Hello,

We sell spraying equipment from a catalogue to farm contractors, growers' co-operatives and agricultural colleges. Our customers ask for a battery-powered spraying quadcopter for small, steep or wet fields where a tractor can't go. Please design one. We expect to sell 1000 a year.

It carries 10 litres (10 kg) of spray and flies for 0.18 h on a charge, at an average draw of 3100 W. The system voltage is 44.4 V. Please use the pack we already stock: 22.2 V, 16 Ah, 90 x 204 x 62 mm, 1.9 kg. Full thrust should be at least 1.8 times the loaded weight, for gusts and quick climbs.

We need at least 4 L/min through standard 110 degree flat-fan tips, and a band at least 4 m wide from 2 m above the crop. No more than 0.1 L may stay behind when it stands on a 10 degree slope. The filler must take a bucket and a gloved hand, so 90 mm clear at least.

One person takes it to the field in a van. The shelf there gives 590 mm of height, and a floor 1 m square for each aircraft. Packing it down must need no tools. Without spray, but with batteries, it should weigh no more than 14.5 kg.

It will meet sun, dust, rain, spray chemicals and a hose-down every evening, from 0 to 40 °C. Expect hard landings; allow 5 g.

Parts and assembly together should cost us under €2,500.

We have a general machine shop with sheet metal, printing and assembly. Regular suppliers do plastics and rubber moulding of every common sort, casting, forging, stamping, extrusions, composite laminating, springs, wiring and circuit boards.

Kind regards,
Purchasing and product development

## Design

## What the numbers ask for

I estimate 16.4 kg empty, above the 14.5 kg asked, so the aircraft takes off at 26.4 kg, or 259 N: 65 N a rotor. The structure is sized for 150 N of thrust at every rotor. Landing at 5 g puts 26.4 x 9.81 x 5 / 4 = 324 N on each leg if all four share it, and 648 N if one skid lands first.

Two stocked packs in series give 44.4 V and 710 Wh. The flight takes 3100 W x 0.18 h = 558 Wh, 79% of that, so one pair is enough while new and warm. A second pair would add 3.8 kg.

## Big rotors that still fit a van

| Choice | Option | Result |
|---|---|---|
| Rotor size | 600 mm | Ideal hover power rises by 812/600: about 4200 W. Loses |
| | **812 mm** | 3100 W; tips of neighbours stay 178 mm apart |
| Arm fold | Upward | The arm's tip stands 446 mm over its hinge, 906 mm up. Too tall |
| | Downward | The 293 mm spray drops swing in under the tank, where they hit each other. Loses |
| | **Sideways, 132°** | Height unchanged |
| Propeller | Rigid | Laid along the folded arm, it reaches 582 mm from the centre: 1164 mm overall. Too wide |
| | **Two hinged blades** | Both lie back along the arm |
| Arm tube | Carbon | Saves about 0.5 kg over arms, legs and skids at equal wall, at a higher price |
| | **Aluminium** | Chosen for cost; carbon alone wouldn't reach 14.5 kg either |

The motors stand on a 1400 mm diagonal. Folded, the outermost points are the nozzles' valves, 432 mm from the centre lines, so the aircraft takes 864 x 864 mm.

## An arm that folds but mustn't work loose

At the fold, 150 N x 380 mm makes 57 N m. If the hinge ears carried it, about 33 mm apart, each would see 1.7 kN through 3.4 mm of nylon. So the pivot only guides. The two hinge halves meet on a lengthwise scarf, and a hand-turned sleeve with a 3° cone wedges them together on a 50 x 3 thread. It can run on 4.5 mm as it wears, which takes up 0.47 mm in diameter. Only friction holds it; a vibration test on warm, aged hinges must show that it stays tight as the nylon creeps.

Unscrewed, the sleeve slides to a rubber stop. The folded arm then snaps into a clip beside its own hinge.

The inner tube is 40 x 1 mm. At its outer root bolt, even if the socket helped nothing, 150 N x 562 mm = 84 N m on a section of 1010 mm³ (holes deducted) makes 83 MPa. 6061-T6 yields at about 276. The hole's edge sees up to three times as much, about 250, so the tube's fatigue life must be worked out before release.

## Rotor, motor and bearings

| Axis | Needs | Has |
|---|---|---|
| Rotor | 3100 W x 0.85 / 4 at 2850 rpm = 2.2 N m | 2.8 N m continuous, 5 N m peak, direct drive |
| Rotor bearings | 150 N axial | 6901 pair; a quarter of the lower one's static rating, the limit for so light a series, is about 0.37 kN |
| Pump | 5 L/min at 3.5 bar = 29 W | 0.15 N m at 3000 rpm = 47 W |
| Fold, sleeve, cap | Hand | No drive |

A reducer would add parts without need. A shim and circlip pass the thrust through the lower bearing into the cast stator carrier. Vanes in the bell draw air through the stator, while a gasket and rubber bushes keep that air out of the controller's tray.

At 4400 rpm a blade pulls an estimated 2.8 kN. Its 10 mm high eye bears on a 10 mm steel bush: 2800 / (10 x 10) = 28 MPa. The bush is clamped between yoke and top plate, so the screw can be tight while the blade swings. How long warm, wet nylon bears this, and 25 MPa in the shank, isn't shown: it needs a spinning fatigue test.

## Ten litres between four legs

The tank hangs low between the legs on four brackets, and the packs lie in a trough on its top. That leaves 96 mm between packs and body for hands and leads. A gutter falls from both ends to a well 28 mm below the tank's underside. The outlet elbow still clears the floor by 51 mm.

The filler leans forward. The tank's mould can't form that leaning thread, so a separate neck is spin-welded in.

The insert holes moulded into such a tank stray, by an estimated 2.7 mm under the battery plate. Plate, sensor tray, pump and radar therefore have 6 mm holes under thick washers.

## Spray that folds with the arms

A wide boom would need its own folds. Instead, a fork under each motor carries two nozzles. The outer ones are 1.13 m apart across the flight path. Eight size 015 tips pass about 4.7 L/min at 3 bar. Each nozzle has an anti-drip valve.

## Materials and processes at 1000 a year

| Pieces | Material | Process | What it asks of the shape |
|---|---|---|---|
| Body, hinges, sleeve, clip, fork, leg fittings | PA6-GF30 | Injection moulding | Draft, thin ribs; sockets bored afterwards |
| Blades | PA6-GF30 | Injection moulding | Cored root and shank |
| Canopy | ASA | Injection moulding | Drafted skirt |
| Arms, legs, skids, drops | 6061-T6 | Sawn, drilled in jigs | Straight tubes |
| Pod, carrier, bell | A380 | Die casting | Draft; bearing and magnet seats machined |
| Hub yoke, top plate | 6061-T6 | Milled; laser-cut | Flat stock |
| Tank | HDPE | Rotational moulding | Even 2.5 mm wall, round corners |
| Filler neck; cap | HDPE; PP | Injection moulding, threads turned | Plain cores, no unscrewing moulds |
| Deck, battery plate | Phenolic laminate | Routed | Flat |

Most moulded fittings are used four times, so each of their moulds makes 4000 a year. I buy the motor's windings and magnets, bearings, controllers, pump, nozzles, avionics and plugs.

## Leads and hoses

Hovering takes 3100 / 44.4 = 70 A. Heavy leads run from two anti-spark plugs to a distribution board in the body, and a 150 A slow fuse links the packs. Two supply leads and a signal lead run inside each arm, with two loose turns for the fold. Hoses run outside, where a leak shows. Pump and sensors share one loom with a sealed plug, so the tank can be disconnected.

## Assembly and service

Body electrics and inner tubes come first, then the inner hinge halves and the legs. The tank is fitted out aside and raised between the legs; brackets, skids and outer arms follow. Motors are built and plugged in on the bench, then clamped to the arms. Drops, hoses, deck and canopy come next, then propellers and packs. A motor comes off with its pod's screws; a blade with its hub's top plate.

## Check against the brief

| Target | Verdict |
|---|---|
| 10 L | To be tested; estimated room 12.5 L |
| 0.18 h at 3100 W, 44.4 V | Energy suffices in new, warm packs; to be tested: hover power, and at what age and cold the spare 21% is gone |
| Thrust 1.8 x weight | To be tested; estimated 4 x 140 / 259 = 2.2, for 10 s in any minute |
| 4 L/min | To be tested; tips rated 4.7 at 3 bar |
| 4 m band from 2 m | To be tested; 1.13 + 4 x tan 55° x cos 45° = 5.2 m without drift |
| 0.1 L left at 10° | To be tested; estimated 0.05 |
| Filler 90 mm | Met: 107 |
| Height 590 mm | Met: 571, at the blade screws |
| 1 m square, no tools | Met: 864 mm |
| One person | To be tried: lifting 16.4 kg, 864 mm wide, into the van |
| 14.5 kg empty | Missed: 16.4 estimated |
| Stocked packs | Met: two |
| Weather, chemicals, 5 g landings | To be tested, with hose-down and at 0 and 40 °C; landing on one skid to be worked out first |
| €2,500 | Not costed; aluminium tube, shared mouldings and turned threads serve it; parts need quotes, assembly needs timing |

Weak spots I accept:

- Below about 2.7 L/min the user must fit smaller tips.
- Pump and radar must be ordered with 6 mm holes.

## Three ways to fall, and 2 kg too many

- Missed: nothing senses an unlocked sleeve. Each hinge needs a switch that keeps the motors from starting until its sleeve is screwed on, at the cost of one more lead per arm; as wear lets the sleeve run on by up to 4.5 mm, the user must still feel that it is tight. Still to be worked out are a sealed switch that bears this extra travel, its seat clear of the folding arm, and its lead's way into the body.
- Losing one rotor loses the aircraft. The autopilot holds it below 10 m over the ground and 8 m/s, and stops all rotors once it tips past 60°, an estimated 0.5 s after the loss. Pushed sideways at 1 g until then, it reaches 13 m/s and comes down 5 + 13 x 1.43 = 24 m away on level ground. Down a 30° slope it falls for longer, and lands 5 + 13 x 2.56 = 38 m away. The manual therefore keeps everyone 50 m away in flight.
- Full thrust takes an estimated 220 A, which the fuse bears for about a minute; then all four rotors stop. The autopilot therefore allows more than 1.25 times the loaded weight for only 10 s in any minute. At that limit 70 x 1.25^1.5 = 98 A flows, which the fuse bears for good. This limits long climbs.
- It is about 2 kg too heavy; carbon tube would win back some 0.5 kg, at a price. Question for the buyer: would 16.4 kg do, or is carbon worth its price, with 1.4 kg still to find?

The model that follows has neither the switches nor carbon tube, nor the autopilot's limits, which must be set and flight-tested before release. The switches, these limits, and the tests and strength sums named above hold up its release; the weight awaits the buyer's answer.

design.py (build123d, millimetres) builds the pieces and their assembly, and ends with product, the parts list, where each made piece names the folder of its shop programs. Its other words: bodies: what moves as one, the first standing still; joins: how the copies of a body hold; joints: a tree, each at 0 in the pose drawn; stops: copies that meet at the end of a range; cables: drawn only; order: each copy with the way it comes from, and how far; show: about six seconds of the product at work; slings: cloth or cord fast to two bodies; limbs: a latch, tab or flap that bends as part of its piece; carries: the load of its use; yearly: how many are made in a year; spec: the ratings, loads, sizes and flows of such a product; drives: what moves each axis; tools: tool points with their payload; balances: it walks, flies, swims or balances. Part 1 of 4:

FILE: design.py
"""Ten-litre crop-spraying quadcopter with folding arms. The filler is at the front, toward -y."""

import math
from functools import cache
from typing import NamedTuple

from build123d import *


X, Y, Z = Vector(1, 0, 0), Vector(0, 1, 0), Vector(0, 0, 1)
ON = (Align.CENTER, Align.CENTER, Align.MIN)
UNDER = (Align.CENTER, Align.CENTER, Align.MAX)
SIDES = (1, -1)
CORNERS = ((1, 1), (-1, 1), (-1, -1), (1, -1))
RIDGES, VALLEYS = 1, -1
FAR = 600
DRAFT, RIB_DRAFT, DIE_DRAFT = 1, 0.6, 3
SLIP = 0.1  # play of a tube in its reamed socket
LEAD_IN, EDGE_BREAK = 0.5, 0.3
DRILL_POINT = 118

# Fasteners by thread size
PITCH = {3: 0.5, 4: 0.7, 5: 0.8, 6: 1}
CLEAR = {3: 3.4, 4: 4.5, 5: 5.5}
CAP_HEAD = {3: (5.5, 3, 2.5), 4: (7, 4, 3), 5: (8.5, 5, 4)}  # ISO 4762: across, high, key
BUTTON_HEAD = {3: (5.7, 1.65, 2), 4: (7.6, 2.2, 2.5), 5: (9.5, 2.75, 3)}  # ISO 7380
LARGE_WASHER = {3: (3.2, 9, 1), 4: (4.3, 12, 1.6)}  # DIN 7349, the thick series: bore, across, thick
LOCK_NUT = {3: (5.5, 2.4, 4), 4: (7, 3.2, 5), 5: (8, 4.7, 6.2)}  # ISO 10511: flats, hexagon, high
INSERT = {3: 4, 4: 6, 5: 8}  # length; the hole is 1 over the thread
TAPPER_D, TAPPER_PILOT, TAPPER_CLEAR, TAPPER_HEAD = 2.9, 2.2, 3.2, (5.5, 2.4)

# Skeleton. An arm's frame has x outward along the tube and z up.
ARM_Z = 460
ARM_ANGLES = (45, 135, 225, 315)
HINGE_X, PIVOT_Y, FOLD = 320, 35, 132
ROTOR_X = 700
ROTOR_ANGLES = (27, 42, 121, 66)
ARM_D = 40

# Centre body, about the crossing of the arms
PLAN = ((50, -185), (136, -99), (124, 0), (136, 99), (50, 185))
PLAN_R, BODY_R = 10, 5
NOSE_Y = PLAN[-1][1]
BODY_TOP, BODY_BOTTOM, BODY_WALL, BODY_FLOOR = 30, -42, 2.2, 2
CHIN_Z, CHIN_BACK = -12, 18
FLUTES, FLUTE_PITCH, FLUTE_T = 9, 10, 2.5
ROOT_X, ROOT_END, ROOT_STOP, ROOT_R, ROOT_WAY = 166, 80.5, 84, 23, 32
ROOT_BOLTS_X, ROOT_BOSS_D, ROOT_BOSS_Z = (104, 138), 10, 26
RIB_T, RIB_TOP, WELL = 1.2, 4, 76
NOSE_RIB_X, CROSS_RIB_Y, WAIST_RIB_Y = 24, 143, 12
BODY_COVE = 1  # the radius of inside corners
DECK_SCREW, CANOPY_SCREW = 62, 107  # on the diagonals
BOSS_D = {3: 8, 4: 10}
BOARD_Z, BOARD_SCREW = -32, 35
PORT = 57  # battery sockets on x, loom socket and grommet on y
GROMMET_HOLE, GROMMET_BORE, GROMMET_LIP = 20, 3, (1.5, 2)
LOOM_THREAD, LOOM_FLANGE, LOOM_NOSE, LOOM_PLUG = (20, 1.5), (26, 3), (18, 9), (24, 38)  # across, and pitch or length
ROOT_WAYS = ((0, 6, 4.5), (0, -6, 4.5), (-8, -5, 2.5))  # x, y, d in the bush that shuts each arm
QS10, QS10_FLANGE, QS10_PINS, QS10_SCREW = (17, 35), (20, 56, 4), 17, 23
QS10_SOCKET_H, QS10_PLUG_H, MAIN_LEAD = 16, 24, 8.5
XT60, XT60_PINS, XT60_SOCKET_H, XT60_PLUG_H = (8, 16), 7.2, 8, 12
PLUG_GRIP = 0.04
FUSE, FUSE_Y, FUSE_SCREW = (24, 60, 22), -(WELL + CROSS_RIB_Y) / 2, 22
WINDOW_Z, WINDOW_HOLE, WINDOW_T, WINDOW_SPIGOT, CAMERA_LENS = 16, 18, 2.5, 6, 14
WINDOW = ((10, -12), (13, 12))
COLLAR_D, COLLAR_L, COLLAR_FLUTES = 56, 12, 36

# Canopy, from its rim
SEAL_T, SEAL_GAP = 2, 1.4
CANOPY_WALL, CANOPY_DRAFT = 2, 6
# y, height beside the spine, crease x, crease height, height at x = ROOF_SPAN
ROOF = ((-190, 13, 72, 11, 8), (-140, 24, 88, 19, 8), (-42, 37, 114, 25, 9), (-28, 46, 118, 27, 12), (60, 37, 112, 22, 10), (190, 8, 70, 7, 6))
ROOF_INNER, ROOF_SPAN = 50, 142
SPINE = ((-190, 47, 17), (-125, 53, 37), (-60, 59, 51), (0, 61, 56), (60, 59, 52), (125, 53, 36), (190, 46, 12))  # y, half width, height
SPINE_CROWN, SPINE_FLANK, SPINE_R = 3, 25, 6
CANOPY_COVE, FACET_STEPS = 1.2, 6  # the radius of inside corners, and the points of the smooth underside in each facet
CANOPY_HOLE = 4  # round M3: canopy and body differ by up to 0.95 between the far screws
WELL_D, WELL_FLOOR = 7.5, 2  # screw wells
AERIAL_X, AERIAL_Z, AERIAL_HOLE, AERIAL_L, AERIAL_OUT = 41, 6.5, 6.5, 118, 9
AERIAL_SWINGS = (8, 22)

# Folding joint, along the arm from the pivot
INNER_WALL, OUTER_WALL = 1, 1
BARREL_D, BARREL_BACK, RING_D, RING_BACK = 45.6, -76, 51, -4
SCARF_START, SCARF_END, SCARF_GAP, SCARF_R = 8, 48.5, 0.3, 5  # full thrust, 55 N m, makes 14 MPa in the half shell
INNER_STOP, OUTER_STOP, STOP_T, HINGE_WAY = 3, 13, 2, 37.6
THREAD_D, THREAD_P, THREAD_ROOT = 50, 3, 46  # turned, since the moulds can't unscrew
THREAD_X, SHOULDER_X, NECK_D, NECK_END = 53, 66, 45, 86
CONE_D, CONE_ANGLE, CONE_RINGS, RING_W, CONE_ROOT = 53, 3, 3, 4, 49  # the sleeve wedges both halves of the scarf together
TAKE_UP = 4.5  # the sleeve can run on so far, which takes up 0.47 of scatter and wear in the cone
EAR_R, EAR_BACK, EAR_IN, EAR_OUT = 8, -24, 15, 18.4
LEAVES, LEAF_T, LEAF_END, LEAF_PLAY = 5, 4.2, 19.5, 0.45  # draft leaves 0.28 of the play at the tightest place
PIVOT_D, PIVOT_BUSH = 5, (5.2, 7, 37)  # the nut clamps the bush, and leaves the ears free
HINGE_SCREWS_X, PAD_R, PAD_D = (-66, -38), 24.5, 9
PIN_X, PIN_D, PIN_L = 76, 4, 45
SLEEVE_X, SLEEVE_L, SLEEVE_D, SLEEVE_NECK, SLEEVE_BORE, SLEEVE_SEAT = 24.5, 62, 57, 50.5, 45.6, 46
SLEEVE_RIBS, SLEEVE_RIB_D, SLEEVE_RIB_W, SLEEVE_GRIP = 20, 59, 4, 44
RELIEF, RELIEF_OVER, UNLOCK_TURNS = 5, 0.4, 9
SLEEVE_STOP = (39, 49, 6)  # keeps the unscrewed sleeve where the clip meets it
CLIP_X, CLIP_KNEE, CLIP_FOOT, CLIP_STEM = -52, 80, (42, 4, 16), 18
CLIP_PAD, CLIP_WEB = 26.5, 3.5
JAW_T, JAW_W, JAW_TIP, JAW_WRAP, JAW_BORE, JAW_PRESS = 5, 32, 12, 228, 56.3, 1
JAW_SPREAD, JAW_HELD = 4.7, 2.5  # degrees, as the sleeve passes and when it is home
JAW_FLARE, JAW_LIP = 25, (14, 3.5)
JAW_SHIFT, JAW_CORE = 3, (16, 0.8)  # toward the middle of the sleeve; the flute: across, deep

# Pod, about the crossing of the arm's and the rotor's axes
TUBE_END = 40
POD_D, POD_FLOOR, POD_TOP, POD_WALL = 96, 20.5, 38, 1.8
POD_FLANGE, GASKET_T, GASKET_GAP = (3, 2), 1, 0.8  # the flange: wide, thick
TAIL_X, TAIL_W, TAIL_R = -88, 52, 6
SADDLES_X, SADDLE_W, SADDLE_Y, SADDLE_GAP = (-26, 0, 26), 16, 31, 0.5
SADDLE_LUG, FLANK_POCKET = 8, (13, 19.3)  # the pockets between the ribs: inner y, top z
POD_PEG_X, POD_PEG_D, POD_PEG_L = -20, 6, 3  # clocks the pod on its tube
CLAMP_BOTTOM, CLAMP_FOOT, CLAMP_SEAT, CLAMP_SCREW_Y = -32, 20, -7, 25
MOTOR_SCREW, LOCK_WASHER = (13, 40), (4.1, 7, 1.2)
COVER_SCREW, COVER_T, COVER_FINS, SIDE_FINS, FIN_PITCH, FIN_H = (-67, 23), 2, 5, 5, 6, 3
LEAD_X, LEAD_HOLE, DRAIN_X, DRAIN_D = 20, 20, -45, 3
LEAD_WAYS = ((0, 3.5, 4.5), (0, -3.5, 4.5), (-5, 0, 2.5), (5, 0, 2))  # x, y, d: supply, signal, lamp
ESC, ESC_X = (84, 35, 19), -42
PHASE_PLUG, PHASE_PLUG_Y = (13, 13, 7), 8

# Motor
MOTOR_D, BAND_Z, BAND_H, BAND_WALL = 104, 47, 24, 2
CARRIER_TOP = 44
HUB_D, HUB_SHOULDER, HUB_BORE = 30, 34, 21
SPOKES, PHASE_Y, PHASE_HOLE, PHASE_D = 6, -26, 12, 3
BEARING, BEARING_SEAT, JOURNAL = (12, 24, 6), 23.98, 11.99  # 6901 with C3 play: an N6 seat, tight up to 90 C, and a g6 shaft
BEARING_Z = (46.5, 71)
SHIM = (12.1, 16, 1)
PRELOAD_DISC = (12.3, 21.7, 0.3, 1.3)  # 1.3 high when free and 1 as fitted, 40 N: it takes up the scatter of the stack
STATOR_D, STATOR_Z, STATOR_H, STATOR_YOKE, TEETH, POLES = 94, 48.5, 18, (62, 68), 36, 42
COIL = (10, 5.4, 22)
MAGNET = (2.5, 5.8)
BELL_D, BELL_TOP, BELL_WALL, BELL_SPIGOT, BELL_BOSS, BELL_SEAT = 102, 80, 2, 4, 38, 84
BELL_BORE, BELL_PRESS = 96, 0.08  # the ring holds 35 N m at 20 C and half of it at -10 C, and tightens as it warms
VANES, VANE_T, VANE_Z, VANE_R = 12, 2, 70, 24
BELL_GROOVE = (74, 3.5, 4)  # from, wide, deep: it cuts through the rim, and opens the fan's outlets between the vanes
SHAFT_END, SHAFT_BORE, SHAFT_HEAD, SHAFT_PRESS = 42.5, 8, (18, 2.5), 0.03
CIRCLIP_GROOVE = (11.5, 1.1)  # DIN 471, 12 x 1

# Propeller, 32 x 11 inch
BLADE_PIVOT, YOKE_W, YOKE_T, YOKE_BLOCK = 35, 26, 8, 38
HUB_SCREW = (13, 7)
PLATE_T, PLATE_END, PLATE_WAIST, PLATE_EYE = 4, 29, 24, 10
# A blade pulls 2.8 kN at 4400 rpm: 16 MPa beside the eye, 28 on the bush, and 25 in the shank with its bending. Hovering it is half of that.
ROOT_T, ROOT_W, ROOT_L = 10, 30, 14
BLADE_WASHER, BLADE_SHIM, BUSH = (10.2, 24, 0.8), (10.1, 16, 0.3), (5.2, 10, 12)
DISC = (10.2, 20, 0.5, 1.15)  # DIN 2093 C: bore, across, thick, free height; the hub plate presses it 0.25 flatter, to 185 N
# from the pivot, leading edge, trailing edge, thickness, pitch angle, and how far the section is the oval of the shank
BLADE = ((3, 13, -13, 9.4, 0, 1), (ROOT_L, ROOT_W / 2, -ROOT_W / 2, 9.4, 0, 1), (28, 17, -18, 8.6, 2, 0.8), (48, 21, -24, 7.4, 10, 0.35), (72, 25, -32, 6.2, 16), (100, 28, -39, 5.3, 17), (135, 29, -41, 4.8, 15),
         (175, 28, -38, 4.3, 12), (225, 24, -32, 3.6, 10), (275, 20, -26, 3, 8), (325, 17, -20, 2.4, 7), (375, 14, -14, 2, 6))
BLADE_L, BLADE_TIP = 371, (26, 18)
EYE_CORE = (18, 22, 2.5)  # a groove in each face of the eye: inside, outside, deep
SHANK_CORES, SHANK_CORE_W = ((9.5, 8, 68, 0.8), (3.2, 13, 64, 0), (-3.2, 13, 52, -0.5), (-9.5, 8, 36, -0.8)), 2  # grooves in the underside: y, from, to, floor
# share of the chord; of the thickness above, below, and to each side in the shank
AEROFOIL = ((0.03, 0.26, 0.17, 0.23), (0.12, 0.54, 0.25, 0.4), (0.32, 0.74, 0.26, 0.49), (0.6, 0.58, 0.2, 0.47), (0.82, 0.3, 0.1, 0.34))
TRAILING_EDGE = 0.8

# Lamp
LENS_D, LENS_L, LENS_TIP, LENS_SPIGOT, LENS_WALL, LENS_FACETS = 41, 26, 27, 8, 2, 12
LAMP_BOARD_D, LAMP_LEDGE, LAMP_BOARD_T = 33, -4, 1.6

# Nozzle drop, from the underside of the pod
ROD_D, ROD_WALL, ROD_SOCKET_D = 18, 1, 24
MOUNT, MOUNT_R, MOUNT_WALL, MOUNT_L, MOUNT_STOP, MOUNT_BOLT = (66, 36, 10), 6, 2.5, 50, 12, 36
FORK_Z, FORK_HUB, FORK_SOCKET, FORK_BOLT = -148, 40, 31, 10
FORK_SPAN, FORK_ROOT, FORK_END, FORK_ARM, FORK_WEB = 97, -19, -72, 17, 2.4
FORK_COVE = 1.2
EYE_D, EYE_Z, EYE_L = 19, -83, 25
NOZZLE_THREAD, NOZZLE_INLET, NOZZLE_HOSE, NOZZLE_GRIP = (12, 1), 32, 6, 15  # a push-in collet for 6 mm tube
NOZZLE_D, NOZZLE_L, VALVE_Z, VALVE_D, TIP_CAP = 17, 46, -19, 29, (26, 19)
BRANCH_T, BRANCH_PITCH, BRANCH_ENDS = 14, 18, (-10, 32)  # push-in Y fitting

# Landing gear. A leg's frame has z up the leg and x outward.
LEG_D, LEG_WALL, SOCKET_D = 20, 1, 25
LEG_TOP, LEG_LEAN, LEG_SWING = (116, 50), 21.5, 11
FLANGE_T, FLANGE_REACH = 4, 16
SOCKET_L, SOCKET_STOP, SOCKET_BOLT = 46, 8, 32
SOCKET_SCREWS = ((-6, 19), (-6, -19), (-28, 0))
TEE_RUN, TEE_L, TEE_STOP, TEE_BOLT, TEE_SKID_BOLT, TEE_CORE = 44, 50, 15, 36, 16, 16.3
SKID_L, BARB_OVER, CUSHION_D, CUSHION_BORE, CUSHION_L = 560, 0.6, 32, 19, 168
HANGER_L, HANGER_T, HANGER_BOLT, HANGER_REACH = 34, 5, 22, 50
HANGER_SKIRT, GUSSET_T, GUSSET_Y = 18, 3, 7.5  # two gussets under the tab: about 20 MPa in a landing of 5 g

# Tank, from the level of its four seats
TANK_Z, TANK_WALL, TANK_R, TANK_COVE, TANK_PARTING = 212, 2.5, 7, 6, 7
TANK_PLAN = ((40, -210), (182, -150), (182, 140), (110, 186))
FLANK = ((237, -166), (163, -98))  # the recess for the legs
TANK_FRONT = ((76, -76), (196, -6), (146, 62))  # x, z
TANK_SIDE = ((-214, -58), (-130, -76), (140, -76), (196, -48), (196, 18), (130, 62), (-102, 62), (-214, 6))  # y, z
KEEL_Z = TANK_FRONT[0][1]
BAY_Z, BAY_W, BAY_FLARE = 40, 194, 25
NOTCH_Y, NOTCH_W, NOTCH_Z = 28, 50, 49
NOSE_W, NOSE_BROW, NOSE_BACK, NOSE_KEEL, NOSE_BLEND = 146, -140, -110, -56, 8
NOSE_CHIN = (-275, 0)  # y, z where the underside starts back at 45 degrees
FILLER_Y, FILLER_Z, FILLER_LEAN, FILLER_HOLE = -207, 32, 7, 111
SEAT_X, SEAT_W = 127, 40
SUMP_Y, SUMP_Z, SUMP_HOLE, SUMP_BLEND = -12, -104, 30, 3
# A well for the outlet, and a gutter beside pump and radar that falls to it from both ends: (y, z) from the side, (x, z) from the front
SUMP_WELL = (((-53, -60), (-44, SUMP_Z), (20, SUMP_Z), (29, -60)), ((-45, -60), (-36, SUMP_Z), (80, SUMP_Z), (89, -60)))
SUMP_GUTTER = (((-168, -48), (-168, -64), (-40, -102), (14, -102), (154, -66), (154, -48)), ((43, -40), (50, -110), (72, -110), (84, -40)))
STRAINER, STRAINER_RIM, STRAINER_WINDOW = (22, 30), (27, 1.6), (9, 26)  # across, high
NOSE_NUT_X, NOSE_NUT_ROWS, NOSE_NUT_D = 37, (32, 56), 6
NECK_THREAD, NECK_PITCH, NECK_BORE, NECK_H, NECK_RING, NECK_RING_H = 115, 3, 107, 27, 116.6, 9
LUG_Y, LUG_W, LUG_WEB, LUG_PILOT, LUG_SCREW_Z = 68, 14, 5.8, 8.5, 4.5
CAP_DEPTH, CAP_H, CAP_D, CAP_LOBES, CAP_LOBE_D, CAP_SCALLOP, CAP_SPOKES = 17.5, 20.5, 120, 12, 123, 150, 3
CAP_SEAL, CAP_SQUEEZE = (105, 115.6, 3), 0.9  # closed-cell EPDM foam: 70 N, about 2 N m at the cap
CAP_RELIEF, VENT_BOSS, VENT_THREAD = 1.5, 34, (12, 1.5)
TETHER_W, TETHER_T, TETHER_R, TETHER_EYE, TETHER_TAIL = 13, 2, 9.5, (14.5, 28), 4
TETHER_KNEE, TETHER_BACK = 3, 4
SUMP_THREAD, SUMP_PITCH, SUMP_BORE, SUMP_FLANGE, SUMP_H = 36, 2, 24, 48, 18
OUTLET_D, OUTLET_DEPTH, OUTLET_H, OUTLET_SEAL = 44, 14, 22, (27.5, 35.5, 2)
SEAL_SQUEEZE = 0.4
G14 = (13.16, 1.337)  # G1/4 pipe thread
BATTERY, BATTERY_Y, GUARD_L = (90, 204, 62), -34, 42
BATTERY_PLATE, BATTERY_PLATE_Y, PLATE_SCREW, PLATE_SPACER = (188, 232, 4), -12, (70, 96), (3.2, 12, 2)
# The tank's inserts stray by 2.7 under the battery plate, and by 1.5 under pump and radar. Wide holes leave 3 of room round M3 and 2 round M4.
WIDE_HOLE, PLATE_RECESS = 6, (13, 2.7)  # the recess sinks washer and screw head: across, deep
PAD, PADS_Y = (180, 25, 2), (-108, 52)  # keep the screw heads from the cells
STRAPS_Y, STRAP_W, STRAP_T = (-84, 22), 20, 1.5
LOUVRES, LOUVRE, LOUVRE_PITCH, LOUVRE_X, LOUVRE_ANGLE = 8, (62, 8), 20, 42, 25
PUMP_Y, PUMP_SCREW, PUMP_FOOT, PUMP_AXIS, PUMP_PORT = 88, (33, 28), 2, -27, (44, -36)
TRAY_Y, TRAY, TRAY_T, TRAY_R, TRAY_BEND, TRAY_LIP, TRAY_WING = -85, (84, 52), 1.5, 1.5, 34, (48, 24), (-104, 36)
RADAR, RADAR_SCREW, RADAR_FLANGE = (54, 46, 16), (34, 16), 2.5
LIDAR, LIDAR_SCREW, LIDAR_Z = (42, 16, 18), 16, -16
METER_X, METER_SCREW, METER_AXIS, METER_L = -92, 11, -20, 60

ELBOW_AXIS, ELBOW_REACH, TEE_REACH = 17.5, 30, 22  # push-in fittings

# Avionics
DECK, DECK_SLOT, DECK_SLOT_Y = (140, 140, 2), (96, 20), 55
POWER_BOARD, BOARD_T, ARM_SOCKET_R, AUX_SOCKET_Y, INLET_X = 84, 2, 40, 21, 8
BOARD_HOLE, PIN_HOLE, INLET_HOLE = 3.2, 4.5, 5.6
AUTOPILOT, POWER_MODULE, RECEIVER, MODULE_X = (53, 64, 16), (26, 54, 14), (28, 50, 13), 45
MAST_X, MAST_D, MAST_Z, MAST_L = 188, 12, (26, 44), 62
FOOT_D, FOOT_W, FOOT_LUG, FOOT_SLIT, FOOT_BOLT_Z = 47, 16, (11, 13), 2, -29
PUCK_D, PUCK_H, PUCK_SOCKET = 58, 14, 12
TIE_X, TIE_W, TIE_T, HOSE_D = 520, 3.6, 1.2, 8
LEG_TIES, LOOM_D, SIDE_BRANCH = (92, 172), 13, (215, -88, 350)


def sin(angle):
    return math.sin(math.radians(angle))


def cos(angle):
    return math.cos(math.radians(angle))


def tan(angle):
    return math.tan(math.radians(angle))


# Sizes that follow from those above
FLOOR_Z = BODY_BOTTOM + BODY_FLOOR
RIM_Z = BODY_TOP + SEAL_GAP
INNER_L = HINGE_X + INNER_STOP - ROOT_STOP
OUTER_START = HINGE_X + OUTER_STOP
OUTER_L = ROTOR_X + TUBE_END - OUTER_START
CONE_L = SCARF_END - SLEEVE_X
LEAVES_Z = [(k - LEAVES // 2) * (2 * (EAR_IN - LEAF_PLAY) - LEAF_T) / (LEAVES - 1) for k in range(LEAVES)]
BELL_Z, BELL_UNDER = BAND_Z + BAND_H, BELL_TOP - BELL_WALL
TRAY_FLOOR, COVER_UNDER = POD_FLOOR + POD_WALL, CARRIER_TOP - COVER_T
SADDLE_L = 2 * SADDLES_X[-1] + SADDLE_W
SADDLE_RIBS = [x + side * (SADDLE_W / 2 - 1.5) for x in SADDLES_X for side in SIDES[::-1]]
HUB_TOP = BEARING_Z[1] + BEARING[2]
GROOVE_TOP = BEARING_Z[0] - SHIM[2]
YOKE_H = YOKE_T + BUSH[2]
BLADE_Z = BELL_SEAT + YOKE_T + BLADE_WASHER[2] + ROOT_T / 2
BLOCK_CORNER = Vector(YOKE_BLOCK / 2 - BLADE_PIVOT, YOKE_W / 2)
BLADE_SWING = math.degrees(math.atan2(BLOCK_CORNER.Y, BLOCK_CORNER.X) - math.asin(ROOT_W / 2 / BLOCK_CORNER.length))
ROD_FOOT = FORK_Z - FORK_SOCKET
ROD_L = CLAMP_BOTTOM - MOUNT_STOP - ROD_FOOT
SKID_Z = CUSHION_D / 2
LEG_RUN = (ARM_Z + BODY_BOTTOM - SKID_Z) / cos(LEG_LEAN)
LEG_L = LEG_RUN - SOCKET_STOP - TEE_STOP
HANGER_RUN = (ARM_Z + BODY_BOTTOM - TANK_Z + HANGER_T) / cos(LEG_LEAN)
TEE_SKEW = math.degrees(math.asin(sin(LEG_LEAN) * sin(LEG_SWING)))
LEVEL = Rot(0, LEG_LEAN, 0)  # the horizontal, in a leg's frame
TEE_BRANCH = Rot(TEE_SKEW, 0, 0)
JAW_REACH = PIVOT_Y - CLIP_X * sin(FOLD) + (CLIP_KNEE - PIVOT_Y) * cos(FOLD)
JAW = Pos(CLIP_X, CLIP_KNEE) * Rot(0, 0, FOLD - 90) * Pos(JAW_REACH, JAW_SHIFT)  # on the folded arm's axis, open toward x
JAW_SEAT = JAW * Pos(-JAW_PRESS, 0)
FILLER = Pos(0, FILLER_Y, FILLER_Z) * Rot(FILLER_LEAN, 0, 0)
CHIN = Pos(0, *NOSE_CHIN) * Rot(135, 0, 0)  # the nose's underside: z outward, y up the slope
SUMP = Pos(0, SUMP_Y, SUMP_Z) * Rot(180, 0, 0)
CAP_Z = NECK_H + CAP_SEAL[2] - CAP_SQUEEZE - CAP_DEPTH
TETHER_Z = CAP_Z + CAP_H + CAP_RELIEF
TETHER_RUN = LUG_Y + TETHER_T + TETHER_KNEE + TETHER_BACK
TETHER_LEG = TETHER_Z - LUG_SCREW_Z - 2 * TETHER_R - TETHER_T - TETHER_KNEE
OUTLET_Z = SUMP_H + OUTLET_SEAL[2] - SEAL_SQUEEZE - OUTLET_DEPTH
PLATE_Z = BAY_Z + PLATE_SPACER[2]
PLATE_TOP = PLATE_Z + BATTERY_PLATE[2]
PLATE_SEAT = PLATE_TOP - PLATE_RECESS[1]
BATTERY_Z = PLATE_TOP + PAD[2]

BODY = Pos(0, 0, ARM_Z)
TANK = Pos(0, 0, TANK_Z)
ARMS = [BODY * Rot(0, 0, angle) for angle in ARM_ANGLES]
LEGS = [BODY * Pos(i * LEG_TOP[0], j * LEG_TOP[1], BODY_BOTTOM) * Rot(0, 0, 90 - i * 90 + i * j * LEG_SWING) * Rot(0, -LEG_LEAN, 0) for i, j in CORNERS]
HANGERS = [leg * Pos(0, 0, -HANGER_RUN) for leg in LEGS]


# ---------------------------------------------------------------- features


class Bore(NamedTuple):
    """A drilled hole: depth is that of the full diameter, and the drill's point follows."""

    at: Vector
    along: Vector
    d: float
    depth: float
    mouth: float = 0
    reamed: bool = False
    thread: float = 0
    pitch: float = 0
    thread_depth: float = 0


def tapped(at, along, size, depth, pitch=None):
    pitch = pitch or PITCH[size]
    return Bore(Vector(at), along, round(size - pitch, 1), depth + 3 * pitch, thread=size, pitch=pitch, thread_depth=depth)


def socket(at, along, tube, depth):
    """The seat of a tube, with a lead-in; the tube stops on the cone at its end."""
    return Bore(Vector(at), along, tube + SLIP, depth, mouth=tube + SLIP + 2 * LEAD_IN, reamed=True)


def across(at, way, d, width):
    """A hole right through something of that width, whose middle is at, drilled from the side that way points to."""
    return Bore(Vector(at) + way * (width / 2), -way, d, width)


def spot(place, x=0, y=0, z=0):
    return (place * Pos(x, y, z)).position


def heading(place, way):
    return spot(place, *way) - place.position


def facing(at, way):
    return Plane(Vector(at), z_dir=way).location


def four(x, y):
    return [(i * x, j * y) for i, j in CORNERS]


def mirrored(half):
    return [*half, *((-x, y) for x, y in reversed(half) if x)]


def outline(points, radius=0, inset=0):
    if sum(a[0] * b[1] - a[1] * b[0] for a, b in zip(points, [*points[1:], points[0]])) < 0:
        points = points[::-1]
    with BuildSketch() as flat:
        Polygon(*points, align=None)
        if inset:
            offset(amount=-inset, kind=Kind.INTERSECTION)
        if radius:
            fillet(flat.vertices(), radius)
    return flat.sketch


def oblong(length, width, radius=0, x=0, y=0):
    return outline([(x + u, y + v) for u, v in four(length / 2, width / 2)], radius)


def level(z, way=1):
    """The sketch plane at that height, looking up or down."""
    return Plane((0, 0, z), X, Z * way)


def turned(profile, place=Pos(), mode=Mode.ADD):
    """Revolves (diameter, z) points about the z axis of place."""
    revolve(place * (Plane.XZ * outline([(d / 2, z) for d, z in profile])), Axis(place.position, heading(place, Z)), mode=mode)


def peg(at, way, d, length, draft=DRAFT, mode=Mode.ADD):
    """A round boss or cored hole that is d across at its start and widens along way."""
    turned([(0, 0), (d, 0), (d + 2 * length * tan(draft), length), (0, length)], facing(at, way), mode)


def rib(top, z, depth, draft=RIB_DRAFT, mode=Mode.ADD):
    """A wall whose rectangular top (length, width, x, y) lies at z, and which thickens on its way down (up, if depth is negative)."""
    length, width, x, y = top
    grow = abs(depth) * tan(draft)
    with Locations((x, y, z - depth / 2)):
        Wedge(length + 2 * grow, abs(depth), width + 2 * grow, grow, grow, length + grow, width + grow, rotation=(math.copysign(90, depth), 0, 0), mode=mode)


def creases(part, kind=0, angle=4):
    """The edges at which two faces meet at more than that angle: all of them, or those of one kind."""
    normals = {}
    for face in part.faces():
        for edge in face.edges():
            normals.setdefault(edge, []).append(face.normal_at(edge @ 0.5))
    return [edge for edge, pair in normals.items() if pair[0].get_angle(pair[-1]) > angle and kind * pair[0].cross(pair[-1]).dot(edge % 0.5) >= 0]


def drill(holes):
    for hole in holes:
        first = hole.thread or hole.d
        mouth = [(hole.mouth + 2, -1), (first, (hole.mouth - first) / 2)] if hole.mouth else [(first, 0)]
        thread = [(first, hole.thread_depth), (hole.d, hole.thread_depth)] if hole.thread else []
        point = hole.depth + hole.d / 2 / tan(DRILL_POINT / 2)
        turned([(0, mouth[0][1]), *mouth, *thread, (hole.d, hole.depth), (0, point)], facing(hole.at, hole.along), Mode.SUBTRACT)


def insert_hole(at, way, size):
    peg(at, way, size + 1, INSERT[size] + 2, 0, Mode.SUBTRACT)


def drilled(blank, holes):
    with BuildPart() as piece:
        add(blank)
        drill(holes)
    return piece.part


def ring(bore, d, height):
    with BuildPart() as piece:
        with BuildSketch():
            Circle(d / 2)
            Circle(bore / 2, mode=Mode.SUBTRACT)
        extrude(amount=height)
    return piece.part


def tube(d, wall, length, holes=()):
    return drilled(ring(d - 2 * wall, d, length), holes)


# ---------------------------------------------------------------- body and canopy

WINDOW_PLACE = Pos(0, -NOSE_Y + (BODY_TOP - WINDOW_Z) * tan(DRAFT), WINDOW_Z) * Rot(90 + DRAFT, 0, 0)
BOARD_SCREWS = [(BOARD_SCREW, 0), (0, BOARD_SCREW), (-BOARD_SCREW, 0), (0, -BOARD_SCREW)]
BOARD_PORTS = [*(Rot(0, 0, angle) * Pos(ARM_SOCKET_R, 0) for angle in ARM_ANGLES), *(Rot(0, 0, side * 90) * Pos(AUX_SOCKET_Y, 0) for side in SIDES)]
FUSE_SCREWS = [(0, FUSE_Y + side * FUSE_SCREW) for side in SIDES]
LEG_SCREWS = [leg * LEVEL * Pos(x, y) for leg in LEGS for x, y in SOCKET_SCREWS]
ARM_SOCKETS = [socket(spot(Rot(0, 0, angle), ROOT_X), heading(Rot(0, 0, angle), -X), ARM_D, ROOT_X - ROOT_STOP) for angle in ARM_ANGLES]
BODY_HOLES = [*ARM_SOCKETS, Bore(WINDOW_PLACE.position, heading(WINDOW_PLACE, -Z), WINDOW_HOLE, BODY_WALL + 1)]


def body_hull(wall=0, floor=0):
    """The body's outside, or with wall and floor the room in it. Nose and tail are undercut by a chin."""
    chin = [(NOSE_Y - CHIN_BACK * 2, 2 * BODY_BOTTOM - CHIN_Z), (NOSE_Y + CHIN_BACK * 2, 3 * CHIN_Z - 2 * BODY_BOTTOM)]
    with BuildPart() as hull:
        extrude(level(BODY_TOP, -1) * outline(mirrored(PLAN), PLAN_R - wall, wall), BODY_TOP - BODY_BOTTOM - floor, taper=DRAFT)
        extrude(Plane.YZ * outline(mirrored(chin), 0, wall), FAR, both=True, mode=Mode.INTERSECT)
        fillet([edge for edge in creases(hull.part) if edge.center().Z < 0], BODY_R - wall)
    return hull.part


def root_housing():
    """The tunnel over one arm's socket, with the bosses for bolts, deck and canopy"""
    with BuildPart() as housing:
        with BuildSketch(Plane.YZ):
            Circle(ROOT_R)
            add(outline(mirrored([(ROOT_R - BODY_BOTTOM * tan(DRAFT), BODY_BOTTOM), (ROOT_R, 0)])))
        extrude(amount=ROOT_X)
        rib((2 * (ROOT_X - ROOT_END), 4 * ROOT_R, ROOT_X, 0), ROOT_R + 1, FAR / 4, DRAFT, Mode.INTERSECT)
        for x in ROOT_BOLTS_X:
            peg((x, 0, ROOT_BOSS_Z), -Z, ROOT_BOSS_D, 6)
        for corner in (DECK_SCREW, CANOPY_SCREW):
            peg((corner / cos(45), 0, BODY_TOP), -Z, BOSS_D[3], 10)
    return housing.part


def root_pocket():
    """The ribbed hollow under one arm's socket"""
    start, end = ROOT_END + 2, ROOT_X - 4
    with BuildPart() as pocket:
        rib((end - start, 2 * (ROOT_R - BODY_WALL) - 0.6, (start + end) / 2, 0), 0, -BODY_BOTTOM + 1, DRAFT)
        Cylinder(ROOT_R - 0.5, FAR, rotation=(0, 90, 0), mode=Mode.SUBTRACT)
        for x in ROOT_BOLTS_X:
            peg((x, 0, -ROOT_BOSS_Z), Z, ROOT_BOSS_D, 6, mode=Mode.SUBTRACT)
        rib((2, 4 * ROOT_R, sum(ROOT_BOLTS_X) / 2, 0), BODY_BOTTOM + 2, BODY_BOTTOM, mode=Mode.SUBTRACT)
        fillet([edge for edge in creases(pocket.part, RIDGES) if edge.center().Z > BODY_BOTTOM], BODY_COVE)
    return pocket.part


@cache
def body_blank():
    housing, pocket, depth = root_housing(), root_pocket(), RIB_TOP - BODY_BOTTOM
    with BuildPart() as room:
        add(body_hull(BODY_WALL, BODY_FLOOR))
        for side in SIDES:
            rib((2 * WELL, RIB_T, 0, side * WELL), RIB_TOP, depth, mode=Mode.SUBTRACT)
            rib((RIB_T, 2 * WELL, side * WELL, 0), RIB_TOP, depth, mode=Mode.SUBTRACT)
            rib((2 * NOSE_Y, RIB_T, 0, side * CROSS_RIB_Y), RIB_TOP, depth, mode=Mode.SUBTRACT)
        for x, y in four(1.5 * WELL, WAIST_RIB_Y):
            rib((WELL, RIB_T, x, y), RIB_TOP, depth, mode=Mode.SUBTRACT)
        for x, y in four(NOSE_RIB_X, (NOSE_Y + WELL) / 2):
            rib((RIB_T, NOSE_Y - WELL, x, y), RIB_TOP, depth, mode=Mode.SUBTRACT)
        with PolarLocations(0, 4, ARM_ANGLES[0]):
            add(housing, mode=Mode.SUBTRACT)
        for x, y in BOARD_SCREWS:
            peg((x, y, BOARD_Z), -Z, BOSS_D[3], 8, mode=Mode.SUBTRACT)
        for screw in LEG_SCREWS:
            peg(spot(screw, z=INSERT[4] + 4 - ARM_Z), -Z, BOSS_D[4], 8, mode=Mode.SUBTRACT)
        fillet([edge for edge in creases(room.part, RIDGES, 20) if edge.center().Z < BODY_TOP - BODY_COVE], BODY_COVE)
    with BuildPart() as body:
        add(body_hull())
        for side in SIDES:
            for k in range(FLUTES):
                rib((FLUTE_T, CHIN_BACK, (k - FLUTES // 2) * FLUTE_PITCH, side * (NOSE_Y - 3 - CHIN_BACK / 2)), BODY_BOTTOM + 8, BODY_BOTTOM - CHIN_Z, DRAFT)
        fillet(creases(body.part, VALLEYS, 20), BODY_COVE)
        add(room.part, mode=Mode.SUBTRACT)
        with PolarLocations(0, 4, ARM_ANGLES[0]):
            add(pocket, mode=Mode.SUBTRACT)
        for angle in ARM_ANGLES:
            turn = Rot(0, 0, angle)
            peg(spot(turn, ROOT_END - 2), heading(turn, X), ROOT_WAY, ROOT_STOP - ROOT_END + 2, mode=Mode.SUBTRACT)
            for x in ROOT_BOLTS_X:
                for side in SIDES:
                    peg(spot(turn, x, 0, side * (ROOT_BOSS_Z - 8)), Z * side, CLEAR[4], 8, mode=Mode.SUBTRACT)
        for x, y in four(DECK_SCREW, DECK_SCREW) + four(CANOPY_SCREW, CANOPY_SCREW):
            insert_hole((x, y, BODY_TOP), -Z, 3)
        for x, y in BOARD_SCREWS:
            insert_hole((x, y, BOARD_Z), -Z, 3)
        for screw in LEG_SCREWS:
            insert_hole(spot(screw, z=-ARM_Z), Z, 4)
        for side in SIDES:
            peg((0, side * PORT, BODY_BOTTOM), Z, GROMMET_HOLE + SLIP, BODY_FLOOR, mode=Mode.SUBTRACT)
        with BuildSketch(level(BODY_BOTTOM)):
            with Locations((PORT, 0), (-PORT, 0)):
                RectangleRounded(QS10[0] + 0.6, QS10[1] + 0.6, 1)
            with Locations(*four(PORT, QS10_SCREW), *FUSE_SCREWS):
                Circle(CLEAR[3] / 2)
        extrude(amount=BODY_FLOOR, taper=-DRAFT, mode=Mode.SUBTRACT)
    return body.part


def make_centre_body():
    return drilled(body_blank(), BODY_HOLES)


AERIALS = [Pos(side * AERIAL_X, -NOSE_Y + AERIAL_Z * tan(CANOPY_DRAFT), AERIAL_Z) * Rot(90 - CANOPY_DRAFT, 0, 0) for side in SIDES]
CANOPY_HOLES = [Bore(place.position, heading(place, -Z), AERIAL_HOLE, CANOPY_WALL + 1) for place in AERIALS]


def spine_section(y, half, height, wall):
    top, foot = height - wall, -10
    half -= wall * tan(45 - SPINE_FLANK / 2) + SPINE_R / 2
    shoulder, base = top - SPINE_CROWN, half + (top - SPINE_CROWN - foot) * tan(SPINE_FLANK)
    with BuildSketch(Plane.XZ.offset(-y)) as section:
        with BuildLine():
            ThreePointArc((half, shoulder), (0, top), (-half, shoulder))
            Polyline((-half, shoulder), (-base, foot), (base, foot), (half, shoulder))
        make_face()
        fillet(section.vertices().group_by(Axis.Y)[-1], SPINE_R - wall)
    return section.sketch


def roof_section(y, inner, x, crease, edge, wall):
    """Facets outside; inside, one smooth curve follows them."""
    foot, facets = (ROOF_SPAN, -5), [(ROOF_SPAN, edge - wall), (x, crease - wall), (ROOF_INNER, inner - wall)]
    if not wall:
        return Plane.XZ.offset(-y) * outline(mirrored([foot, *facets]))
    corners = [Vector(point) for point in mirrored([*facets, (0, inner - wall)])]
    points = [a + (b - a) * ((k + 0.5) / FACET_STEPS) for a, b in zip(corners, corners[1:]) for k in range(FACET_STEPS)]
    with BuildSketch(Plane.XZ.offset(-y)) as section:
        with BuildLine():
            add(Edge.make_spline(points, parameters=list(range(len(points)))))
            Polyline(points[0], *mirrored([foot]), points[-1])
        make_face()
    return section.sketch


@cache
def canopy_hull(wall=0):
    """Faceted shoulders and an arched spine over a drafted skirt; with wall, the room under them."""
    with BuildPart() as hull:
        loft([roof_section(*row, wall) for row in ROOF], ruled=True)
        loft([spine_section(*row, wall) for row in SPINE])
        extrude(outline(mirrored(PLAN), PLAN_R - wall, wall), 60, taper=CANOPY_DRAFT, mode=Mode.INTERSECT)
    return hull.part


@cache
def canopy_blank():
    wells = four(CANOPY_SCREW, CANOPY_SCREW)
    with BuildPart() as room:
        add(canopy_hull(CANOPY_WALL))
        for x, y in wells:
            peg((x, y, -SEAL_GAP), Z, WELL_D + 3, 40, mode=Mode.SUBTRACT)
        fillet([edge for edge in creases(room.part, RIDGES, 40) if edge.center().Z > CANOPY_COVE], CANOPY_COVE)
    with BuildPart() as canopy:
        add(canopy_hull())
        add(room.part, mode=Mode.SUBTRACT)
        for x, y in wells:
            peg((x, y, -SEAL_GAP), Z, WELL_D + 3, SEAL_GAP)
            peg((x, y, WELL_FLOOR - SEAL_GAP), Z, WELL_D, 40, mode=Mode.SUBTRACT)
            peg((x, y, -SEAL_GAP), Z, CANOPY_HOLE, WELL_FLOOR, 0, Mode.SUBTRACT)
    return canopy.part


def make_canopy():
    return drilled(canopy_blank(), CANOPY_HOLES)


def make_camera_window():
    with BuildPart() as window:
        extrude(outline(mirrored(WINDOW), 3), WINDOW_T, taper=2 * DRAFT)
        peg((0, 0, 0), -Z, WINDOW_HOLE - SLIP, WINDOW_SPIGOT, -RIB_DRAFT)
        peg((0, 0, 0), -Z, CAMERA_LENS + SLIP, WINDOW_SPIGOT, RIB_DRAFT, Mode.SUBTRACT)
    return window.part


def make_root_collar():
    with BuildPart() as collar:
        turned([(ARM_D + 8, 0), (COLLAR_D, 0), (COLLAR_D - 1, COLLAR_L - 2), (COLLAR_D - 5, COLLAR_L), (ARM_D - 1, COLLAR_L), (ARM_D - 0.8, COLLAR_L - 4), (ARM_D + 7, COLLAR_L - 4)])
        with PolarLocations(COLLAR_D / 2, COLLAR_FLUTES):
            Cone(1, 1.4, COLLAR_L, align=ON, mode=Mode.SUBTRACT)
    return collar.part


def make_deck():
    with BuildPart() as deck:
        with BuildSketch():
            RectangleRounded(*DECK[:2], 8)
            with Locations((0, DECK_SLOT_Y), (0, -DECK_SLOT_Y)):
                SlotOverall(*DECK_SLOT, mode=Mode.SUBTRACT)
            with Locations(*four(DECK_SCREW, DECK_SCREW)):
                Circle(CLEAR[3] / 2, mode=Mode.SUBTRACT)
        extrude(amount=DECK[2])
    return deck.part


def make_power_board():
    with BuildPart() as board:
        with BuildSketch():
            Rectangle(POWER_BOARD, POWER_BOARD)
            with Locations(*BOARD_SCREWS):
                Circle(BOARD_HOLE / 2, mode=Mode.SUBTRACT)
            with Locations((INLET_X, 0), (-INLET_X, 0)):
                Circle(INLET_HOLE / 2, mode=Mode.SUBTRACT)
            with Locations(*(spot(port, y=side * XT60_PINS / 2) for port in BOARD_PORTS for side in SIDES)):
                Circle(PIN_HOLE / 2, mode=Mode.SUBTRACT)
        extrude(amount=BOARD_T)
    return board.part


FOOT_HOLES = [socket((FOOT_W / 2, 0, 0), -X, ARM_D - SLIP, FOOT_W), socket((0, 0, MAST_Z[1]), -Z, MAST_D, MAST_Z[1] - MAST_Z[0]), across((0, 0, FOOT_BOLT_Z), Y, CLEAR[3], FOOT_LUG[0])]


def mast_foot_blank():
    with BuildPart() as foot:
        for way in (X, -X):
            peg((0, 0, 0), way, FOOT_D, FOOT_W / 2, -DRAFT)
        extrude(Plane.YZ * oblong(*FOOT_LUG, 1, 0, FOOT_BOLT_Z + 1), FOOT_W / 2 - 2, both=True, taper=RIB_DRAFT)
        peg((0, 0, MAST_Z[1]), -Z, FOOT_W - 0.4, MAST_Z[1] - ARM_D / 2, 0)
        for way in (X, -X):
            peg((0, 0, 0), way, ARM_D - 1, FOOT_W / 2, DRAFT, Mode.SUBTRACT)
        extrude(Plane.YZ * oblong(FOOT_SLIT, ARM_D, 0, 0, FOOT_BOLT_Z), FOOT_W / 2, both=True, taper=-DRAFT, mode=Mode.SUBTRACT)
    return foot.part


def make_mast_foot():
    return drilled(mast_foot_blank(), FOOT_HOLES)


def make_mast():
    return tube(MAST_D, ROD_WALL, MAST_L)


# ---------------------------------------------------------------- arm and folding joint

ALONG_X = Rot(0, 90, 0)  # lays a piece's z along the arm; its -x then points up
# The tube is bonded in both its sockets. Screws in inserts peg it as well; the M4 pair also holds the parking clip.
SCREW_WAYS = (Z, -Y)
DOG_PLAY = 0.2
INNER_TUBE_HOLES = [*(across((0, 0, x - ROOT_STOP), X, 4.1, ARM_D) for x in ROOT_BOLTS_X),
                    *(Bore(Z * (HINGE_X + x - ROOT_STOP) + way * (ARM_D / 2), -way, size + DOG_PLAY, 3) for way, size in ((-X, 3), (-Y, 3), (Y, 4)) for x in HINGE_SCREWS_X)]
OUTER_TUBE_HOLES = [across((0, 0, PIN_X - OUTER_STOP), X, PIN_D + SLIP, ARM_D),
                    *(Bore(Z * (ROTOR_X + x - OUTER_START) + way * (ARM_D / 2), -way, d, 6) for x, way, d in ((LEAD_X, -X, LEAD_HOLE), (POD_PEG_X, -X, POD_PEG_D), (DRAIN_X, X, DRAIN_D)))]
INNER_HINGE_HOLES = [socket((BARREL_BACK, 0, 0), X, ARM_D, INNER_STOP - BARREL_BACK), across((0, PIVOT_Y, 0), Z, PIVOT_BUSH[1] + SLIP, 2 * EAR_OUT + 1)._replace(reamed=True),
                     *(Bore(X * x + way * PAD_R, -way, 3 + 1, 6) for way in SCREW_WAYS for x in HINGE_SCREWS_X), *(Bore(Vector(x, CLIP_PAD), -Y, 4 + 1, 8) for x in HINGE_SCREWS_X)]
OUTER_HINGE_HOLES = [socket((NECK_END, 0, 0), -X, ARM_D, NECK_END - OUTER_STOP), across((0, PIVOT_Y, 0), Z, PIVOT_BUSH[1] + SLIP, 2 * EAR_IN)._replace(reamed=True),
                     across((PIN_X, 0, 0), Z, PIN_D + SLIP, NECK_D)]


def make_inner_tube():
    return tube(ARM_D, INNER_WALL, INNER_L, INNER_TUBE_HOLES)


def make_outer_tube():
    return tube(ARM_D, OUTER_WALL, OUTER_L, OUTER_TUBE_HOLES)


def knuckle_outline(points):
    with BuildSketch() as flat:
        add(outline(points))
        with Locations((0, PIVOT_Y)):
            Circle(EAR_R)
    return flat.sketch


def leaf_outline():
    back = SCARF_START + 1
    return knuckle_outline([(back, 8), (LEAF_END, 8), (LEAF_END - 0.5, PIVOT_Y - EAR_R), (EAR_R * cos(40), PIVOT_Y + EAR_R * sin(40)), (0, PIVOT_Y - EAR_R), (back - 0.4, PIVOT_Y - EAR_R - 0.3)])


def knuckle(flat, low, high):
    """An ear or leaf that lies between two heights at the pivot, and thickens toward the tube."""
    lean = PIVOT_Y * tan(RIB_DRAFT)
    with BuildPart() as plate:
        extrude(flat, FAR, both=True)
        extrude(Plane.YZ * outline([(0, low - lean), (2 * PIVOT_Y, low + lean), (2 * PIVOT_Y, high - lean), (0, high + lean)]), FAR, both=True, mode=Mode.INTERSECT)
    return plate.part


def cone_d(x):
    return CONE_D - 2 * (x - SLEEVE_X) * tan(CONE_ANGLE)


def cone_rings(root):
    """The (diameter, x) outline of the ribbed cone that both halves share."""
    starts = [SLEEVE_X + 1 + k * (CONE_L - RING_W - 2) / (CONE_RINGS - 1) for k in range(CONE_RINGS)]
    return [point for x in starts for point in ((root, x - 0.4), (cone_d(x), x), (cone_d(x + RING_W), x + RING_W), (root, x + RING_W + 0.4))]


def scarf(start, way):
    """All that lies outward (1) or inward (-1) of the stepped face on which the halves meet; both steps are rounded."""
    lean = THREAD_D * tan(DRAFT)
    with BuildSketch() as flat:
        add(outline([(start, 0), (SCARF_END, 0), (SCARF_END + lean, -THREAD_D), (way * FAR, 0), (start - way * lean, THREAD_D)]))
        fillet([flat.vertices().sort_by_distance((x, 0))[0] for x in (start, SCARF_END)], SCARF_R)
    return flat.sketch

@cache
def inner_hinge_blank():
    ear = knuckle_outline([(EAR_BACK, 0), (SCARF_START, 0), (EAR_R, PIVOT_Y), (-EAR_R * cos(30), PIVOT_Y + EAR_R * sin(30)), (EAR_BACK + 1, 12)])
    with BuildPart() as half:
        turned([(0, BARREL_BACK), (BARREL_D - 2, BARREL_BACK), (BARREL_D, BARREL_BACK + 1), (BARREL_D, RING_BACK), (RING_D, SCARF_START + 1), (RING_D, SLEEVE_X),
                *cone_rings(CONE_ROOT)[1:], (THREAD_ROOT, SCARF_END - 0.2), (THREAD_ROOT, SCARF_END + 1), (0, SCARF_END + 1)], ALONG_X)
        add(knuckle(ear, EAR_IN, EAR_OUT))
        add(knuckle(ear, -EAR_OUT, -EAR_IN))
        for way in SCREW_WAYS:
            for x in HINGE_SCREWS_X:
                peg(X * x + way * PAD_R, -way, PAD_D, 3, 20)
        extrude(Plane.XZ.offset(-CLIP_PAD) * oblong(CLIP_FOOT[0], CLIP_FOOT[2] - 4, 2, CLIP_X), 6, taper=-5)
        extrude(Plane.XZ.offset(-CLIP_PAD) * oblong(CLIP_STEM - 1, 8, 1, CLIP_X), 3, taper=5, mode=Mode.SUBTRACT)
        for x in HINGE_SCREWS_X:
            peg((x, CLIP_PAD - 4, 0), Y, 4, 4, 2 * DRAFT, Mode.SUBTRACT)
        extrude(scarf(SCARF_START, 1), FAR, both=True, mode=Mode.SUBTRACT)
        peg((INNER_STOP + STOP_T, 0, 0), X, ARM_D + 2 * SCARF_GAP, SCARF_END, RIB_DRAFT, Mode.SUBTRACT)
        peg((INNER_STOP, 0, 0), X, HINGE_WAY, SCARF_START, mode=Mode.SUBTRACT)
    return half.part


def make_inner_hinge():
    return drilled(inner_hinge_blank(), INNER_HINGE_HOLES)


@cache
def outer_hinge_blank():
    leaf = leaf_outline()
    with BuildPart() as half:
        turned([(0, SCARF_START), (THREAD_ROOT, SCARF_START), *cone_rings(THREAD_ROOT), (THREAD_ROOT, THREAD_X - 0.5), (THREAD_D, THREAD_X), (THREAD_D, SHOULDER_X - 2),
                (NECK_D, SHOULDER_X), (NECK_D - 0.6, NECK_END - LEAD_IN), (NECK_D - 0.6 - 2 * LEAD_IN, NECK_END), (0, NECK_END)], ALONG_X)
        extrude(scarf(SCARF_START + SCARF_GAP, -1), FAR, both=True, mode=Mode.SUBTRACT)
        for z in LEAVES_Z:
            add(knuckle(leaf, z - LEAF_T / 2, z + LEAF_T / 2))
        peg((OUTER_STOP, 0, 0), -X, HINGE_WAY, SCARF_START, mode=Mode.SUBTRACT)
    return half.part


def make_outer_hinge():
    return drilled(outer_hinge_blank(), OUTER_HINGE_HOLES)


def sleeve_blank():
    waist = SLEEVE_D - 2 * SLEEVE_GRIP * tan(RIB_DRAFT)
    with BuildPart() as sleeve:
        turned([(0, 0), (SLEEVE_RIB_D + 0.4, 0), (SLEEVE_RIB_D + 0.2, 3), (SLEEVE_D, 4), (waist, SLEEVE_GRIP + 1), (SLEEVE_NECK + 0.4, SLEEVE_GRIP + 8), (SLEEVE_NECK, SLEEVE_L - 1), (SLEEVE_NECK - 2, SLEEVE_L), (0, SLEEVE_L)])
        with BuildSketch():
            with PolarLocations((SLEEVE_RIB_D - SLEEVE_RIB_W) / 2, SLEEVE_RIBS):
                Circle(SLEEVE_RIB_W / 2)
        extrude(amount=SLEEVE_GRIP, taper=RIB_DRAFT)
    return sleeve.part


def relief(d, depth):
    """The (diameter, z) outline of the groove in which an inside thread ends."""
    return [(d, depth - RELIEF), (d + RELIEF_OVER, depth - RELIEF), (d + RELIEF_OVER, depth)]


def seal_seat(bore, depth):
    """The step inside a flat seal, which leaves its seat standing proud."""
    return [(bore, depth), (bore - 2 * LEAD_IN, depth + LEAD_IN)]


def threaded_room(d, depth, seal_bore):
    return [(0, 0), (d + 2 * LEAD_IN, 0), (d, LEAD_IN), *relief(d, depth), *seal_seat(seal_bore, depth)]


SLEEVE_THREAD = CONE_L - 1 + TAKE_UP
SLEEVE_CONE = [(CONE_D + 2 * LEAD_IN, 0), (cone_d(SLEEVE_X + LEAD_IN), LEAD_IN), (cone_d(SLEEVE_X + SLEEVE_THREAD), SLEEVE_THREAD)]


def make_lock_sleeve():
    with BuildPart() as sleeve:
        add(sleeve_blank())
        turned([(0, 0), *SLEEVE_CONE, (THREAD_D, SLEEVE_THREAD + 0.1), *relief(THREAD_D, SLEEVE_SEAT), (SLEEVE_BORE, SLEEVE_SEAT), (SLEEVE_BORE, SLEEVE_L), (0, SLEEVE_L)], mode=Mode.SUBTRACT)
    return sleeve.part


def make_sleeve_stop():
    return ring(*SLEEVE_STOP)


CLIP_HOLES = [Bore(Vector(x, CLIP_PAD, 0), Y, CLEAR[4], CLIP_FOOT[1]) for x in HINGE_SCREWS_X]


def jaw_mouth(along, out=0):
    """A point of the upper jaw's lead-in, from its narrowest place."""
    x, z = -JAW_BORE / 2 * cos(JAW_WRAP / 2), JAW_BORE / 2 * sin(JAW_WRAP / 2)
    return x + along * cos(JAW_FLARE) - out * sin(JAW_FLARE), z + along * sin(JAW_FLARE) + out * cos(JAW_FLARE)


def jaw_room(length):
    """The seat and lead-in between the jaws, drafted as the sleeve is, and the flute that cores out their root."""
    mouth = [jaw_mouth(0), jaw_mouth(2 * JAW_LIP[0])]
    with BuildPart() as room:
        peg((0, JAW_W / 2, 0), -Y, JAW_BORE, length, RIB_DRAFT)
        peg((JAW_CORE[0] / 2 - JAW_CORE[1] - JAW_BORE / 2, JAW_W / 2, 0), -Y, JAW_CORE[0], length, RIB_DRAFT)
        extrude(Plane((0, JAW_W / 2, 0), X, -Y) * outline([(0, 0), *mouth, *((x, -z) for x, z in reversed(mouth))]), length, taper=-RIB_DRAFT)
    return room.part


def parking_clip_blank():
    """Its jaws spring 3.4 each to let the sleeve by, a strain of 0.8%, and stay pressed on it. They hold 140 N, which is 1.7 g on the folded arm,
    and yield to 30 N at the pod. A push of 100 N there makes 40 MPa in the stem."""
    (length, thick, high), back = CLIP_FOOT, -(JAW_BORE + JAW_T) / 2
    inner, outer = CLIP_X - CLIP_STEM / 2, CLIP_X + CLIP_STEM / 2

    def stem(reach, foot):
        ends = [tuple(spot(JAW_SEAT, reach, side * (CLIP_STEM / 2 + 2) - JAW_SHIFT / 2))[:2] for side in SIDES]
        return [(inner, foot), (inner, CLIP_KNEE + 4), *ends, (outer, CLIP_KNEE - 12), (outer, foot)]

    with BuildPart() as jaws:
        Cylinder(JAW_BORE / 2 + JAW_T, JAW_W, rotation=(90, 0, 0))
        for way in (Y, -Y):
            extrude(Plane((0, 0, 0), X, way) * outline([jaw_mouth(0), jaw_mouth(JAW_LIP[0]), jaw_mouth(*JAW_LIP), jaw_mouth(0, JAW_LIP[1])]), JAW_W / 2, both=True)
        extrude(Rot(0, 0, 90) * outline(mirrored([(JAW_TIP / 2, -JAW_BORE / 2), (JAW_W / 2, JAW_BORE / 2 - JAW_T), (JAW_W / 2, JAW_BORE)])), JAW_BORE, both=True, taper=DRAFT, mode=Mode.INTERSECT)
        add(jaw_room(JAW_W), mode=Mode.SUBTRACT)
    with BuildPart() as clip:
        extrude(oblong(length, thick + 2, 1, CLIP_X, CLIP_PAD + thick / 2 - 1), high / 2, both=True, taper=RIB_DRAFT)
        extrude(outline(stem(back, CLIP_PAD + 1)), high / 2 - 1, both=True, taper=DRAFT)
        for side in SIDES:
            extrude(level(side * CLIP_WEB / 2) * outline(stem(back + 2, CLIP_PAD + thick - CLIP_WEB), 1.5, CLIP_WEB), side * high / 2, taper=-2 * DRAFT, mode=Mode.SUBTRACT)
        split(bisect_by=Plane.XZ.offset(-CLIP_PAD), keep=Keep.BOTTOM)
        add(JAW_SEAT * jaws.part)
    return clip.part


def make_parking_clip():
    return drilled(parking_clip_blank(), CLIP_HOLES)


# ---------------------------------------------------------------- pod and motor

CLAMP_SCREWS = four(SADDLES_X[-1], CLAMP_SCREW_Y)
COVER_SCREWS = [(COVER_SCREW[0], side * COVER_SCREW[1]) for side in SIDES]
MOUNT_SCREWS = [(SADDLES_X[0], 0), (SADDLES_X[-1], 0)]
POD_BASE_HOLES = [*(tapped((x, y, SADDLE_GAP), Z, 4, SADDLE_LUG + 2) for x, y in CLAMP_SCREWS), *(tapped((x, y, POD_TOP), -Z, 3, 8) for x, y in COVER_SCREWS)]
POD_CLAMP_HOLES = [tapped((x, y, CLAMP_BOTTOM), Z, 4, 14) for x, y in MOUNT_SCREWS]
CARRIER_HOLES = [*(tapped((x, y, POD_TOP), Z, 4, 8) for x, y in four(*MOTOR_SCREW)), *(Bore(Vector(x, y, POD_TOP), Z, CLEAR[3], 7) for x, y in COVER_SCREWS),
                 Bore(Vector(0, PHASE_Y, COVER_UNDER), Z, PHASE_HOLE, COVER_T + 1)]
BELL_HOLES = [tapped((x, y, BELL_SEAT), -Z, 3, 8) for x, y in four(*HUB_SCREW)]
PHASE_WAYS = [(2.5 * cos(angle), 2.5 * sin(angle), PHASE_D) for angle in (0, 120, 240)]
PHASE_PORT = Plane((ESC[0] / 2, PHASE_PLUG_Y, ESC[2] / 2), Y, X).location


def pod_outline(inset=0):
    with BuildSketch() as flat:
        Circle(POD_D / 2 - inset)
        Rectangle(-TAIL_X - inset, TAIL_W - 2 * inset, align=(Align.MAX, Align.CENTER))
        fillet(flat.vertices().filter_by(lambda v: v.X < 0), TAIL_R - inset)
    return flat.sketch


@cache
def flank_pockets():
    """The hollows between the ribs of one flank, which leave the sleeve an even wall."""
    inner, top = FLANK_POCKET
    mouth = SADDLE_Y + 1
    with BuildPart() as pockets:
        for start, end in zip(SADDLE_RIBS, SADDLE_RIBS[1:]):
            x = (start + end) / 2
            low = SADDLE_LUG if abs(x) == SADDLES_X[-1] else SADDLE_GAP + POD_WALL
            extrude(Plane.XZ.offset(-mouth) * oblong(end - start - 1.5, top - low, 1.5, x, (top + low) / 2), mouth - inner, taper=DIE_DRAFT / 2)
        Cylinder(ARM_D / 2 + POD_WALL, FAR, rotation=(0, 90, 0), mode=Mode.SUBTRACT)
    return pockets.part
